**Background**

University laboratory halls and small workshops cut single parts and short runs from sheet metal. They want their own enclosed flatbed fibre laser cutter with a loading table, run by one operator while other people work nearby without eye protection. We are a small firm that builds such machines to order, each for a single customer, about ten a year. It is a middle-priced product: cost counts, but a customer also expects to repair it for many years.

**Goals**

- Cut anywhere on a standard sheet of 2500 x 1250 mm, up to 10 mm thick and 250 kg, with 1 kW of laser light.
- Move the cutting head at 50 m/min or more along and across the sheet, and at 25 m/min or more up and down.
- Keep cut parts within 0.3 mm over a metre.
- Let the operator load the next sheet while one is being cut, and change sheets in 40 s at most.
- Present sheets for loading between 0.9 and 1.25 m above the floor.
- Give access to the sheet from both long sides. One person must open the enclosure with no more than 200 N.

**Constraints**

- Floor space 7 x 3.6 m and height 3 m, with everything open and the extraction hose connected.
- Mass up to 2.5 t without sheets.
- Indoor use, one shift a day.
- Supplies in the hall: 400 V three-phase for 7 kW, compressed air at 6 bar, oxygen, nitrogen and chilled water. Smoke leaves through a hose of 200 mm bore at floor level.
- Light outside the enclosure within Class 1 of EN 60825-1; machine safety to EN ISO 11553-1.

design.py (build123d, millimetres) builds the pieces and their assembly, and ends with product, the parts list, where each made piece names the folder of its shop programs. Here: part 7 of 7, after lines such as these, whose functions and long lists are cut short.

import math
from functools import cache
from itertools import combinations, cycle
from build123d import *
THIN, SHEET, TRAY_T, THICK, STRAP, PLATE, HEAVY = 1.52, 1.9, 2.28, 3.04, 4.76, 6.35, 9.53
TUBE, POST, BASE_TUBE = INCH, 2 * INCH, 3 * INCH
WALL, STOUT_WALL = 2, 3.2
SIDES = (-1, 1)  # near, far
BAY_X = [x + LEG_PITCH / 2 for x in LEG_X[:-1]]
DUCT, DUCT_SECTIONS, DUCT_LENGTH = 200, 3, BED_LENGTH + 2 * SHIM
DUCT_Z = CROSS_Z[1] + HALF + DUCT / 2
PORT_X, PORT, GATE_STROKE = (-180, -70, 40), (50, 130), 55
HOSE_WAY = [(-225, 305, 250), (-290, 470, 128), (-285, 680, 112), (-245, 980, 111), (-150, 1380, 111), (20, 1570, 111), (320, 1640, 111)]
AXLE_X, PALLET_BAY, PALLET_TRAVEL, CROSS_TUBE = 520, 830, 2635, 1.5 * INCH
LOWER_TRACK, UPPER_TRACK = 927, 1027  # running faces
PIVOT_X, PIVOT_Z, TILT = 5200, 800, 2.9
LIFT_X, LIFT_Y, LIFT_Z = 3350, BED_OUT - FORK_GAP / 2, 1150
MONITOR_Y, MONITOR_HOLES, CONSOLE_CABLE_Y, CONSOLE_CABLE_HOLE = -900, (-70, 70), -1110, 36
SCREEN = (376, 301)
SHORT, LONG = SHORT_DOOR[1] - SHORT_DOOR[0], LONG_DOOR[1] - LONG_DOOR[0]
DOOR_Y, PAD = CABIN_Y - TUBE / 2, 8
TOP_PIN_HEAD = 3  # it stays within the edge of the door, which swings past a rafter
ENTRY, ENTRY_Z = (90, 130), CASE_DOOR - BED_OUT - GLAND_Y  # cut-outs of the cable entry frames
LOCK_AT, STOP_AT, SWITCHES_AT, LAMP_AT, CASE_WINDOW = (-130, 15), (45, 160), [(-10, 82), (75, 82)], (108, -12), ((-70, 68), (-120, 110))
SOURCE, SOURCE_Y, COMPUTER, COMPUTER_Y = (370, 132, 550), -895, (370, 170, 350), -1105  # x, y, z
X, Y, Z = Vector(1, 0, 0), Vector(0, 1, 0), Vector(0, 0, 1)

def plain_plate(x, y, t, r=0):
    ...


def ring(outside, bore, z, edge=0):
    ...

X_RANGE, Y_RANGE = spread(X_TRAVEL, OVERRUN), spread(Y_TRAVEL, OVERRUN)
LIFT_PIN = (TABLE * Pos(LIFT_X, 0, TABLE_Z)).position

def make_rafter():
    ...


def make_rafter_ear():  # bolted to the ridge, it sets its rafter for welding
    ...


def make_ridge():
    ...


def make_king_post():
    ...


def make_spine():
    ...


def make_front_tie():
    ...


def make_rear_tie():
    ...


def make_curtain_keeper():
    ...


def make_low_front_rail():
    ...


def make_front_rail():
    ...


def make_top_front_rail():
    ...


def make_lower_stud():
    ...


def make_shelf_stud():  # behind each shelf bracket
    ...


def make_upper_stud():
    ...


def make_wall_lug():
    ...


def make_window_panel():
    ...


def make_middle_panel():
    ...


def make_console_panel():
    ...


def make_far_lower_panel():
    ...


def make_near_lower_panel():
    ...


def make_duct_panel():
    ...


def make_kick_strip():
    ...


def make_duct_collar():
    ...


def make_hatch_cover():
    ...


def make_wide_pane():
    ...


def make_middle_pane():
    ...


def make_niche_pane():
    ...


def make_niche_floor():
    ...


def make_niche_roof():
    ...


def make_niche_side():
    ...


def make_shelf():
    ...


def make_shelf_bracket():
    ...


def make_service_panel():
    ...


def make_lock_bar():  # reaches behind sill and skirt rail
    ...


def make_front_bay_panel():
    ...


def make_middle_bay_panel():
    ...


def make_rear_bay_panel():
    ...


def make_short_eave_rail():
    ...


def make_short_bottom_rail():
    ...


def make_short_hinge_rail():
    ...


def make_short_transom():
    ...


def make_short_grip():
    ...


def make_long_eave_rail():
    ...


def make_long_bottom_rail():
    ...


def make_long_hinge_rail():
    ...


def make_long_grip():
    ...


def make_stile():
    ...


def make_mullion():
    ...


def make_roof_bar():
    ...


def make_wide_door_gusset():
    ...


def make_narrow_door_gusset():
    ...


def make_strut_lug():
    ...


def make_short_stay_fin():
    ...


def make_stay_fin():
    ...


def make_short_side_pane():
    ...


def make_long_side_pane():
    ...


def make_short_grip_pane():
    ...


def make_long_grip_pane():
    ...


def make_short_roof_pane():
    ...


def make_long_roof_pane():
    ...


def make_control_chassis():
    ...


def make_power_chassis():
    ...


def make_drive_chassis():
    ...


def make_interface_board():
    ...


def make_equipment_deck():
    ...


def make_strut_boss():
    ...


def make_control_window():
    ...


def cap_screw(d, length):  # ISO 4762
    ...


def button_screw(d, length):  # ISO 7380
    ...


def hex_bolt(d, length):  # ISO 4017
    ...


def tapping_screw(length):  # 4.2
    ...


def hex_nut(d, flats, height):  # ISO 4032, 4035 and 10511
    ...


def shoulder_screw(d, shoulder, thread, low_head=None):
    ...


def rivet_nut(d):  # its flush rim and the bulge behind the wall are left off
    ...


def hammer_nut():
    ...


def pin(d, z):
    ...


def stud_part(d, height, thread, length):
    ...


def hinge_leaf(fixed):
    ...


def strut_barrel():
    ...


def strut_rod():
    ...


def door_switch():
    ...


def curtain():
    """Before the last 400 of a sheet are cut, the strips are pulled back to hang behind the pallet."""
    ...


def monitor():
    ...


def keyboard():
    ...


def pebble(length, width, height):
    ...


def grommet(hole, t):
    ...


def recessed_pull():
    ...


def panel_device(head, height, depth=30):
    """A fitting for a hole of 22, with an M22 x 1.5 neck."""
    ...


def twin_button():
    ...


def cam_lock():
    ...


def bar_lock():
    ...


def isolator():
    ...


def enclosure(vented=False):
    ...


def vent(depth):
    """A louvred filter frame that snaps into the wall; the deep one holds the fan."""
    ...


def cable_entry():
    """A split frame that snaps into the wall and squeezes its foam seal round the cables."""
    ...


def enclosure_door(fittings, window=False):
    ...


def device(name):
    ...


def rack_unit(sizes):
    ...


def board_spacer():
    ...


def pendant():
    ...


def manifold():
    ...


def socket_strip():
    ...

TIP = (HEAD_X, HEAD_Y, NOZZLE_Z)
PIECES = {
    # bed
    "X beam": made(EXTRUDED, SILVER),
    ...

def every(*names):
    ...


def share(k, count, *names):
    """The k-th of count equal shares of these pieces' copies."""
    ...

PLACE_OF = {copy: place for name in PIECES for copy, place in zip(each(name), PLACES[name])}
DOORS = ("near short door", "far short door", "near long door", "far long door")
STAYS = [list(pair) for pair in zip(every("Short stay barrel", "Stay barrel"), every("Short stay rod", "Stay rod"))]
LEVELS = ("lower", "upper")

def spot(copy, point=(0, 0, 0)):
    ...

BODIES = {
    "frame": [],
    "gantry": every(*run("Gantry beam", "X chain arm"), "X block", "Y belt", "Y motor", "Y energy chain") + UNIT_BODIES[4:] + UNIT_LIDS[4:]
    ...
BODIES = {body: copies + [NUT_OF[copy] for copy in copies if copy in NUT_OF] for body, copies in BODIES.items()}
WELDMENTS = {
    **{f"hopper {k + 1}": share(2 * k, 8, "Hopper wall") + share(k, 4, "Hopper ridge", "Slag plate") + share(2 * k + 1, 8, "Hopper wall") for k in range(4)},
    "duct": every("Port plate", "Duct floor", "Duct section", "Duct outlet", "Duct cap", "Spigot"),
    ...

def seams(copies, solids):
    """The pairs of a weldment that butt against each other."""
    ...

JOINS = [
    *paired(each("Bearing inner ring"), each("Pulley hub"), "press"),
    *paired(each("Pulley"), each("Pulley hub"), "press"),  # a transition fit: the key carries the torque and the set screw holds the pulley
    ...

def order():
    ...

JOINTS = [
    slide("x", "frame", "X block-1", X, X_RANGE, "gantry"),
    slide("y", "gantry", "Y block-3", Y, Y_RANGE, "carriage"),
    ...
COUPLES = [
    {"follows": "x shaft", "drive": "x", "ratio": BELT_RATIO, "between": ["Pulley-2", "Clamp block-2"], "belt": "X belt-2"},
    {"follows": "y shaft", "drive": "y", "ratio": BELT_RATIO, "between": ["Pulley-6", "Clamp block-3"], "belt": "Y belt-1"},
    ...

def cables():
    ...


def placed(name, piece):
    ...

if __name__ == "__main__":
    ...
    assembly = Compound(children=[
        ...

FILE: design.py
        *placed("Crush sleeve", ring(12, 8.4, (WALL - TUBE, 0))),  # Crush sleeve
        *placed("Curtain", curtain()),  # Curtain
        *placed("Curtain keeper", make_curtain_keeper()),  # Curtain keeper
        *placed("Service panel", make_service_panel()),  # Service panel
        *placed("Recessed pull", recessed_pull()),  # Recessed pull
        *placed("Bar lock", bar_lock()),  # Bar lock
        *placed("Lock bar", make_lock_bar()),  # Lock bar
        *placed("Lock screw", button_screw(5, 10)),  # Lock screw
        *placed("Front bay panel", make_front_bay_panel()),  # Front bay panel
        *placed("Middle bay panel", make_middle_bay_panel()),  # Middle bay panel
        *placed("Rear bay panel", make_rear_bay_panel()),  # Rear bay panel
        *placed("Bay panel screw", button_screw(5, 8)),  # Bay panel screw
        *placed("Spine", make_spine()),  # Spine
        *placed("King post", make_king_post()),  # King post
        *placed("Ridge", make_ridge()),  # Ridge
        *placed("Rafter", make_rafter()),  # Rafter
        *placed("Rafter ear", make_rafter_ear()),  # Rafter ear
        *placed("Front tie", make_front_tie()),  # Front tie
        *placed("Rear tie", make_rear_tie()),  # Rear tie
        *placed("Rafter bolt", hex_bolt(8, 50)),  # Rafter bolt
        *placed("Ridge bolt", hex_bolt(8, 45)),  # Ridge bolt
        *placed("Ridge nut", hex_nut(8, 13, 6.8)),  # Ridge nut
        *placed("Low front rail", make_low_front_rail()),  # Low front rail
        *placed("Front rail", make_front_rail()),  # Front rail
        *placed("Top front rail", make_top_front_rail()),  # Top front rail
        *placed("Shelf stud", make_shelf_stud()),  # Shelf stud
        *placed("Lower stud", make_lower_stud()),  # Lower stud
        *placed("Upper stud", make_upper_stud()),  # Upper stud
        *placed("Wall lug", make_wall_lug()),  # Wall lug
        *placed("Strut boss", make_strut_boss()),  # Strut boss
        *placed("Window panel", make_window_panel()),  # Window panel
        *placed("Middle panel", make_middle_panel()),  # Middle panel
        *placed("Console panel", make_console_panel()),  # Console panel
        *placed("Far lower panel", make_far_lower_panel()),  # Far lower panel
        *placed("Near lower panel", make_near_lower_panel()),  # Near lower panel
        *placed("Duct panel", make_duct_panel()),  # Duct panel
        *placed("Kick strip", make_kick_strip()),  # Kick strip
        *placed("Duct collar", make_duct_collar()),  # Duct collar
        *placed("Hatch cover", make_hatch_cover()),  # Hatch cover
        *placed("Wide pane", make_wide_pane()),  # Wide pane
        *placed("Middle pane", make_middle_pane()),  # Middle pane
        *placed("Niche floor", make_niche_floor()),  # Niche floor
        *placed("Niche roof", make_niche_roof()),  # Niche roof
        *placed("Niche side", make_niche_side()),  # Niche side
        *placed("Niche pane", make_niche_pane()),  # Niche pane
        *placed("Niche screw", tapping_screw(9.5)),  # Niche screw
        *placed("Grommet", grommet(CONSOLE_CABLE_HOLE, SHEET)),  # Grommet
        *placed("Shelf bracket", make_shelf_bracket()),  # Shelf bracket
        *placed("Shelf", make_shelf()),  # Shelf
        *placed("Monitor", monitor()),  # Monitor
        *placed("Screen", plain_plate(*[side - 3 for side in SCREEN], 1)),  # Screen
        *placed("Monitor screw", button_screw(4, 8)),  # Monitor screw
        *placed("Keyboard", keyboard()),  # Keyboard
        *placed("Mouse", pebble(125, 66, 38)),  # Mouse
        *placed("Stop pod", pebble(170, 88, 46)),  # Stop pod
        *placed("Pod button", pin(34, (46, 64))),  # Pod button
        *placed("Isolator", isolator()),  # Isolator
        *placed("Socket strip", socket_strip()),  # Socket strip
        *placed("Short eave rail", make_short_eave_rail()),  # Short eave rail
        *placed("Short bottom rail", make_short_bottom_rail()),  # Short bottom rail
        *placed("Short transom", make_short_transom()),  # Short transom
        *placed("Short grip", make_short_grip()),  # Short grip
        *placed("Short hinge rail", make_short_hinge_rail()),  # Short hinge rail
        *placed("Narrow door gusset", make_narrow_door_gusset()),  # Narrow door gusset
        *placed("Wide door gusset", make_wide_door_gusset()),  # Wide door gusset
        *placed("Short side pane", make_short_side_pane()),  # Short side pane
        *placed("Short grip pane", make_short_grip_pane()),  # Short grip pane
        *placed("Short roof pane", make_short_roof_pane()),  # Short roof pane
        *placed("Long eave rail", make_long_eave_rail()),  # Long eave rail
        *placed("Long bottom rail", make_long_bottom_rail()),  # Long bottom rail
        *placed("Mullion", make_mullion()),  # Mullion
        *placed("Long grip", make_long_grip()),  # Long grip
        *placed("Long hinge rail", make_long_hinge_rail()),  # Long hinge rail
        *placed("Long side pane", make_long_side_pane()),  # Long side pane
        *placed("Long grip pane", make_long_grip_pane()),  # Long grip pane
        *placed("Long roof pane", make_long_roof_pane()),  # Long roof pane
        *placed("Stile", make_stile()),  # Stile
        *placed("Roof bar", make_roof_bar()),  # Roof bar
        *placed("Short stay fin", make_short_stay_fin()),  # Short stay fin
        *placed("Stay fin", make_stay_fin()),  # Stay fin
        *placed("Strut lug", make_strut_lug()),  # Strut lug
        *placed("Spine leaf", hinge_leaf(True)),  # Spine leaf
        *placed("Door leaf", hinge_leaf(False)),  # Door leaf
        *placed("Short stay barrel", strut_barrel()),  # Short stay barrel
        *placed("Short stay rod", strut_rod()),  # Short stay rod
        *placed("Stay barrel", strut_barrel()),  # Stay barrel
        *placed("Stay rod", strut_rod()),  # Stay rod
        *placed("Stay foot pin", shoulder_screw(8, 12, 13)),  # Stay foot pin
        *placed("Stay top pin", shoulder_screw(8, 12, 13, TOP_PIN_HEAD)),  # Stay top pin
        *placed("Short door pad", plain_plate(SHORT, 18, PAD)),  # Short door pad
        *placed("Long door pad", plain_plate(LONG, 18, PAD)),  # Long door pad
        *placed("Door switch", door_switch()),  # Door switch
        *placed("Door switch screw", tapping_screw(32)),  # Door switch screw
        *placed("Enclosure", enclosure()),  # Enclosure
        *placed("Drive enclosure", enclosure(vented=True)),  # Drive enclosure
        *placed("Filter fan", vent(42)),  # Filter fan
        *placed("Outlet filter", vent(14)),  # Outlet filter
        *placed("Cable entry", cable_entry()),  # Cable entry
        *placed("Entry seal", plain_plate(ENTRY[0] - 3, ENTRY[1] - 3, 10)),  # Entry seal
        *placed("Enclosure screw", button_screw(8, 20)),  # Enclosure screw
        *placed("Control door", enclosure_door([LOCK_AT], window=True)),  # Control door
        *placed("Power door", enclosure_door([LOCK_AT, STOP_AT, LAMP_AT, *SWITCHES_AT])),  # Power door
        *placed("Drive door", enclosure_door([LOCK_AT])),  # Drive door
        *placed("Control window", make_control_window()),  # Control window
        *placed("Enclosure lock", cam_lock()),  # Enclosure lock
        *placed("Stop button", panel_device(44, 34)),  # Stop button
        *placed("Power switch", twin_button()),  # Power switch
        *placed("Ready lamp", panel_device(20, 12)),  # Ready lamp
        *placed("Ring nut", hex_nut(22, 27, 5)),  # Ring nut
        *placed("Control chassis", make_control_chassis()),  # Control chassis
        *placed("Power chassis", make_power_chassis()),  # Power chassis
        *placed("Drive chassis", make_drive_chassis()),  # Drive chassis
        *placed("Chassis screw", button_screw(6, 12)),  # Chassis screw
        *placed("Motion controller", device("Motion controller")),  # Motion controller
        *placed("Height controller", device("Height controller")),  # Height controller
        *placed("Valve terminal", device("Valve terminal")),  # Valve terminal
        *placed("Breaker", device("Breaker")),  # Breaker
        *placed("Drive breaker", device("Drive breaker")),  # Drive breaker
        *placed("Branch breaker", device("Branch breaker")),  # Branch breaker
        *placed("Source breaker", device("Source breaker")),  # Source breaker
        *placed("Contactor", device("Contactor")),  # Contactor
        *placed("Safety relay", device("Safety relay")),  # Safety relay
        *placed("Mains filter", device("Mains filter")),  # Mains filter
        *placed("Power supply", device("Power supply")),  # Power supply
        *placed("Terminal block", device("Terminal block")),  # Terminal block
        *placed("Servo drive", device("Servo drive")),  # Servo drive
        *placed("Inverter", device("Inverter")),  # Inverter
        *placed("Device screw", button_screw(4, 8)),  # Device screw
        *placed("Interface board", make_interface_board()),  # Interface board
        *placed("Board spacer", board_spacer()),  # Board spacer
        *placed("Board screw", cap_screw(3, 6)),  # Board screw
        *placed("Equipment deck", make_equipment_deck()),  # Equipment deck
        *placed("Laser source", rack_unit(SOURCE)),  # Laser source
        *placed("Computer", rack_unit(COMPUTER)),  # Computer
        *placed("Rack screw", cap_screw(5, 10)),  # Rack screw
        *placed("Pendant", pendant()),  # Pendant
        *placed("Pendant button", panel_device(36, 26)),  # Pendant button
        *placed("Manifold", manifold()),  # Manifold
        *placed("Slot earth stud", stud_part(16, 10, 8, 10)),  # Slot earth stud
        *placed("Cabin earth stud", stud_part(12, 10, 5, 11)),  # Cabin earth stud
        *placed("Hammer nut", hammer_nut()),  # Hammer nut
        *placed("Rivet nut", rivet_nut(5)),  # Rivet nut
        *placed("Button screw M8x16", button_screw(8, 16)),  # Button screw M8x16
        *placed("Button screw M8x12", button_screw(8, 12)),  # Button screw M8x12
        *placed("Button screw M5x16", button_screw(5, 16)),  # Button screw M5x16
        *placed("Tapping screw", tapping_screw(13)),  # Tapping screw
    ])
    solids = dict(zip(PLACE_OF, assembly.children))

    product = {
        "name": "Enclosed flatbed fibre laser cutter with tilting loading table",
        "yearly": 10,
        "pieces": {name: facts if "bought" in facts else {"folder": name.lower().replace(" ", "_"), **facts} for name, facts in PIECES.items()},
        "bodies": BODIES,
        "joins": JOINS + [seam for copies in WELDMENTS.values() for seam in seams(copies, solids)],
        "joints": JOINTS,
        "couples": COUPLES,
        "loops": [{"between": [f"lift rod {k}", "table"], "at": LIFT_PIN + Y * s * LIFT_Y, "axis": Y} for k, s in enumerate(SIDES, 1)]
        + [{"between": [f"stay rod {k}", door], "at": spot(STAYS[k - 1][1]), "axis": X} for k, door in enumerate(DOORS, 1)],
        "followers": [{"joint": "pallet pitch", "between": ["Wheel-3", "Table track-1"], "toward": 1}],
        "stops": [{"joint": name, "at": end, "between": [f"Clamp block-{k}", f"Axis buffer-{4 * k - 3 + 2 * n}"]} for name, k, travel in (("x", 1, X_RANGE), ("y", 3, Y_RANGE)) for n, end in enumerate(travel)],
        "slings": [["X energy chain-1", "frame", "gantry"], ["Y energy chain-1", "gantry", "carriage"]],
        "bends": [["Curtain-1", "Gantry beam-1"]],
        "drives": [
            {"joint": "x", "by": ["X motor-1", "X rotor-1"], "rated": 950, "peak": 2200, "speed": 1000},  # the gearbox sets the peak
            {"joint": "y", "by": ["Y motor-1", "Y rotor-1"], "rated": 710, "peak": 1500, "speed": 1000},  # the belt's teeth set the peak
            {"joint": "z", "by": ["Z motor-1", "Z rotor-1"], "rated": 710, "peak": 2100, "speed": 500, "brake": True},
            *[{"joint": f"{level} pallet", "by": share(k, 2, "Pallet gearmotor", "Gearmotor shaft"), "rated": 1000, "peak": 1500, "speed": 235, "brake": True} for k, level in enumerate(LEVELS)],
            {"joint": "tilt", "by": ["Lift cylinder-1", "Lift rod-1"], "rated": 8000, "peak": 10000, "speed": 1.5, "brake": True},  # the two cylinders give this together, at 6 bar
            *[{"joint": f"damper {k + 1}", "by": share(k, 4, "Damper cylinder", "Damper rod"), "rated": 120, "peak": 140, "speed": 200} for k in range(4)],
        ],
        "tools": [{"on": "Nozzle-1", "at": TIP, "payload_kg": 2}],  # the nozzle carries nothing: this is the allowance for a heavier head
        "carries": [{"on": share(k, 2, "Slat"), "newtons": 3000} for k in range(2)],
        "beside": every("Scrap bin", "Short pan", "Long pan", "Socket strip"),
        # Supply rails
        #   400 V 3~ 32 A, from the works: Isolator, Terminal block, Breaker (25 A), Mains filter, then the two Contactors in series; the neutral passes the Mains filter too; single cores of 4 mm2
        #   400 V and 230 V, switched, 25 A: behind the Source breaker (20 A) the Laser source (15 A, 3 x 2.5 mm2); behind the Drive breaker (16 A) Servo drives 1 to 3 (one to a phase) and Inverters 1 and 2 (1.5 mm2)
        #   230 V, not switched, behind the Branch breaker (10 A, 30 mA): Power supply, Computer with Monitor, Socket strip
        #   24 V 10 A, from the Power supply: Safety relay, Motion and Height controller, Interface board (fused at 3 A), Valve terminal, Filter fan, the Servo drives' control and brake supply
        #   earth, from the Terminal block: a wire to each chassis, enclosure door and earth stud
        # Motors, brakes and encoders
        #   X motor (16 A peak), Y motor (14 A) and Z motor (9 A): Servo drives 1, 2 and 3; orange cables 4 x 1.5 mm2, encoders on the green ones
        #   Z brake (24 V 0.3 A): brake output of Servo drive 3; a black cable of its own, 2 x 0.5 mm2
        #   focus drive of the Cutting head (1 A) and Gas regulator (0.4 A): each has its driver built in, and takes 24 V and its set value from the Motion controller on a grey cable
        #   Pallet gearmotors 1 and 2 (1.5 A) and their brakes: Inverters 1 and 2; orange cables 7 x 0.75 mm2, encoders on the green ones
        #   Damper cylinders: the 5/2 valves of the Valve terminal, by copper tube. Lift cylinders: its closed-centre 5/3 valves, by blue hose
        #   rod brakes: its 3/2 valve frees both, by a third hose to each cylinder; without current or air they grip
        #   Gas valves: outputs of the Interface board, by way of the Junction box
        # Sensors, on grey cables
        #   inputs of the Interface board: X limit switches; Y limit switches by way of the Junction box; Pallet switch, Button box and the Valve terminal's pressure switch
        #   inputs of the Valve terminal: the four Cylinder switches. A pallet runs only while both cylinders report its level and their brakes grip
        #   RS-485 port of the Motion controller: the five Edge sensors, each with its own address
        #   the height sensor and the Z switches reach the Height controller by way of the Height amplifier
        # Stops, each in two channels to the Safety relay; the beam goes off at once, and the drives brake for 0.2 s before they lose their torque
        #   Stop button, Stop pod, Pendant and Station stop button: the source's interlock, all drives' torque, the Valve terminal's outputs and both Contactors
        #   Door switches: the same, but the Contactors stay in, so that source and drives keep their mains
        #   Start button: the Inverters have torque, and the lift and brake valves current, only while it is held
        # Cooling: Laser source and Cutting head take water from the Manifold; the Filter fan blows 130 W out of the drive enclosure
        "cables": cables(),
        "order": order(),
        "show": [
            {"move": {"x": 480}, "seconds": 0.7},
            {"move": {"y": 340}, "seconds": 0.5},
            {"move": {"x": 0}, "seconds": 0.7},
            {"move": {"y": 0}, "seconds": 0.5},
            {"move": {"z": 45}, "seconds": 0.3},
            {"move": {"x": 1000, "y": 1000}, "seconds": 1.1},
            {"move": {"lower pallet": -PALLET_TRAVEL, "x": 0, "y": 0}, "seconds": 1.6},
            {"move": {"tilt": TILT}, "seconds": 0.5},
            {"move": {"upper pallet": PALLET_TRAVEL}, "seconds": 1.6},
            {"move": {"z": LOWER_TRACK - UPPER_TRACK}, "seconds": 0.4},
        ],
        "spec": {
            "grams": 1700000,
            "volts": 400, "watts": 7000,
            "flows": [{"of": "air", "bar": 0.02, "in": (BAY_X[1] + PORT_X[1], -DUCT / 2 - 4, DUCT_Z), "out": Vector(HOSE_WAY[-1]) - X * 20, "open": {"damper 2": 0}, "bore": 40}],
        },
    }
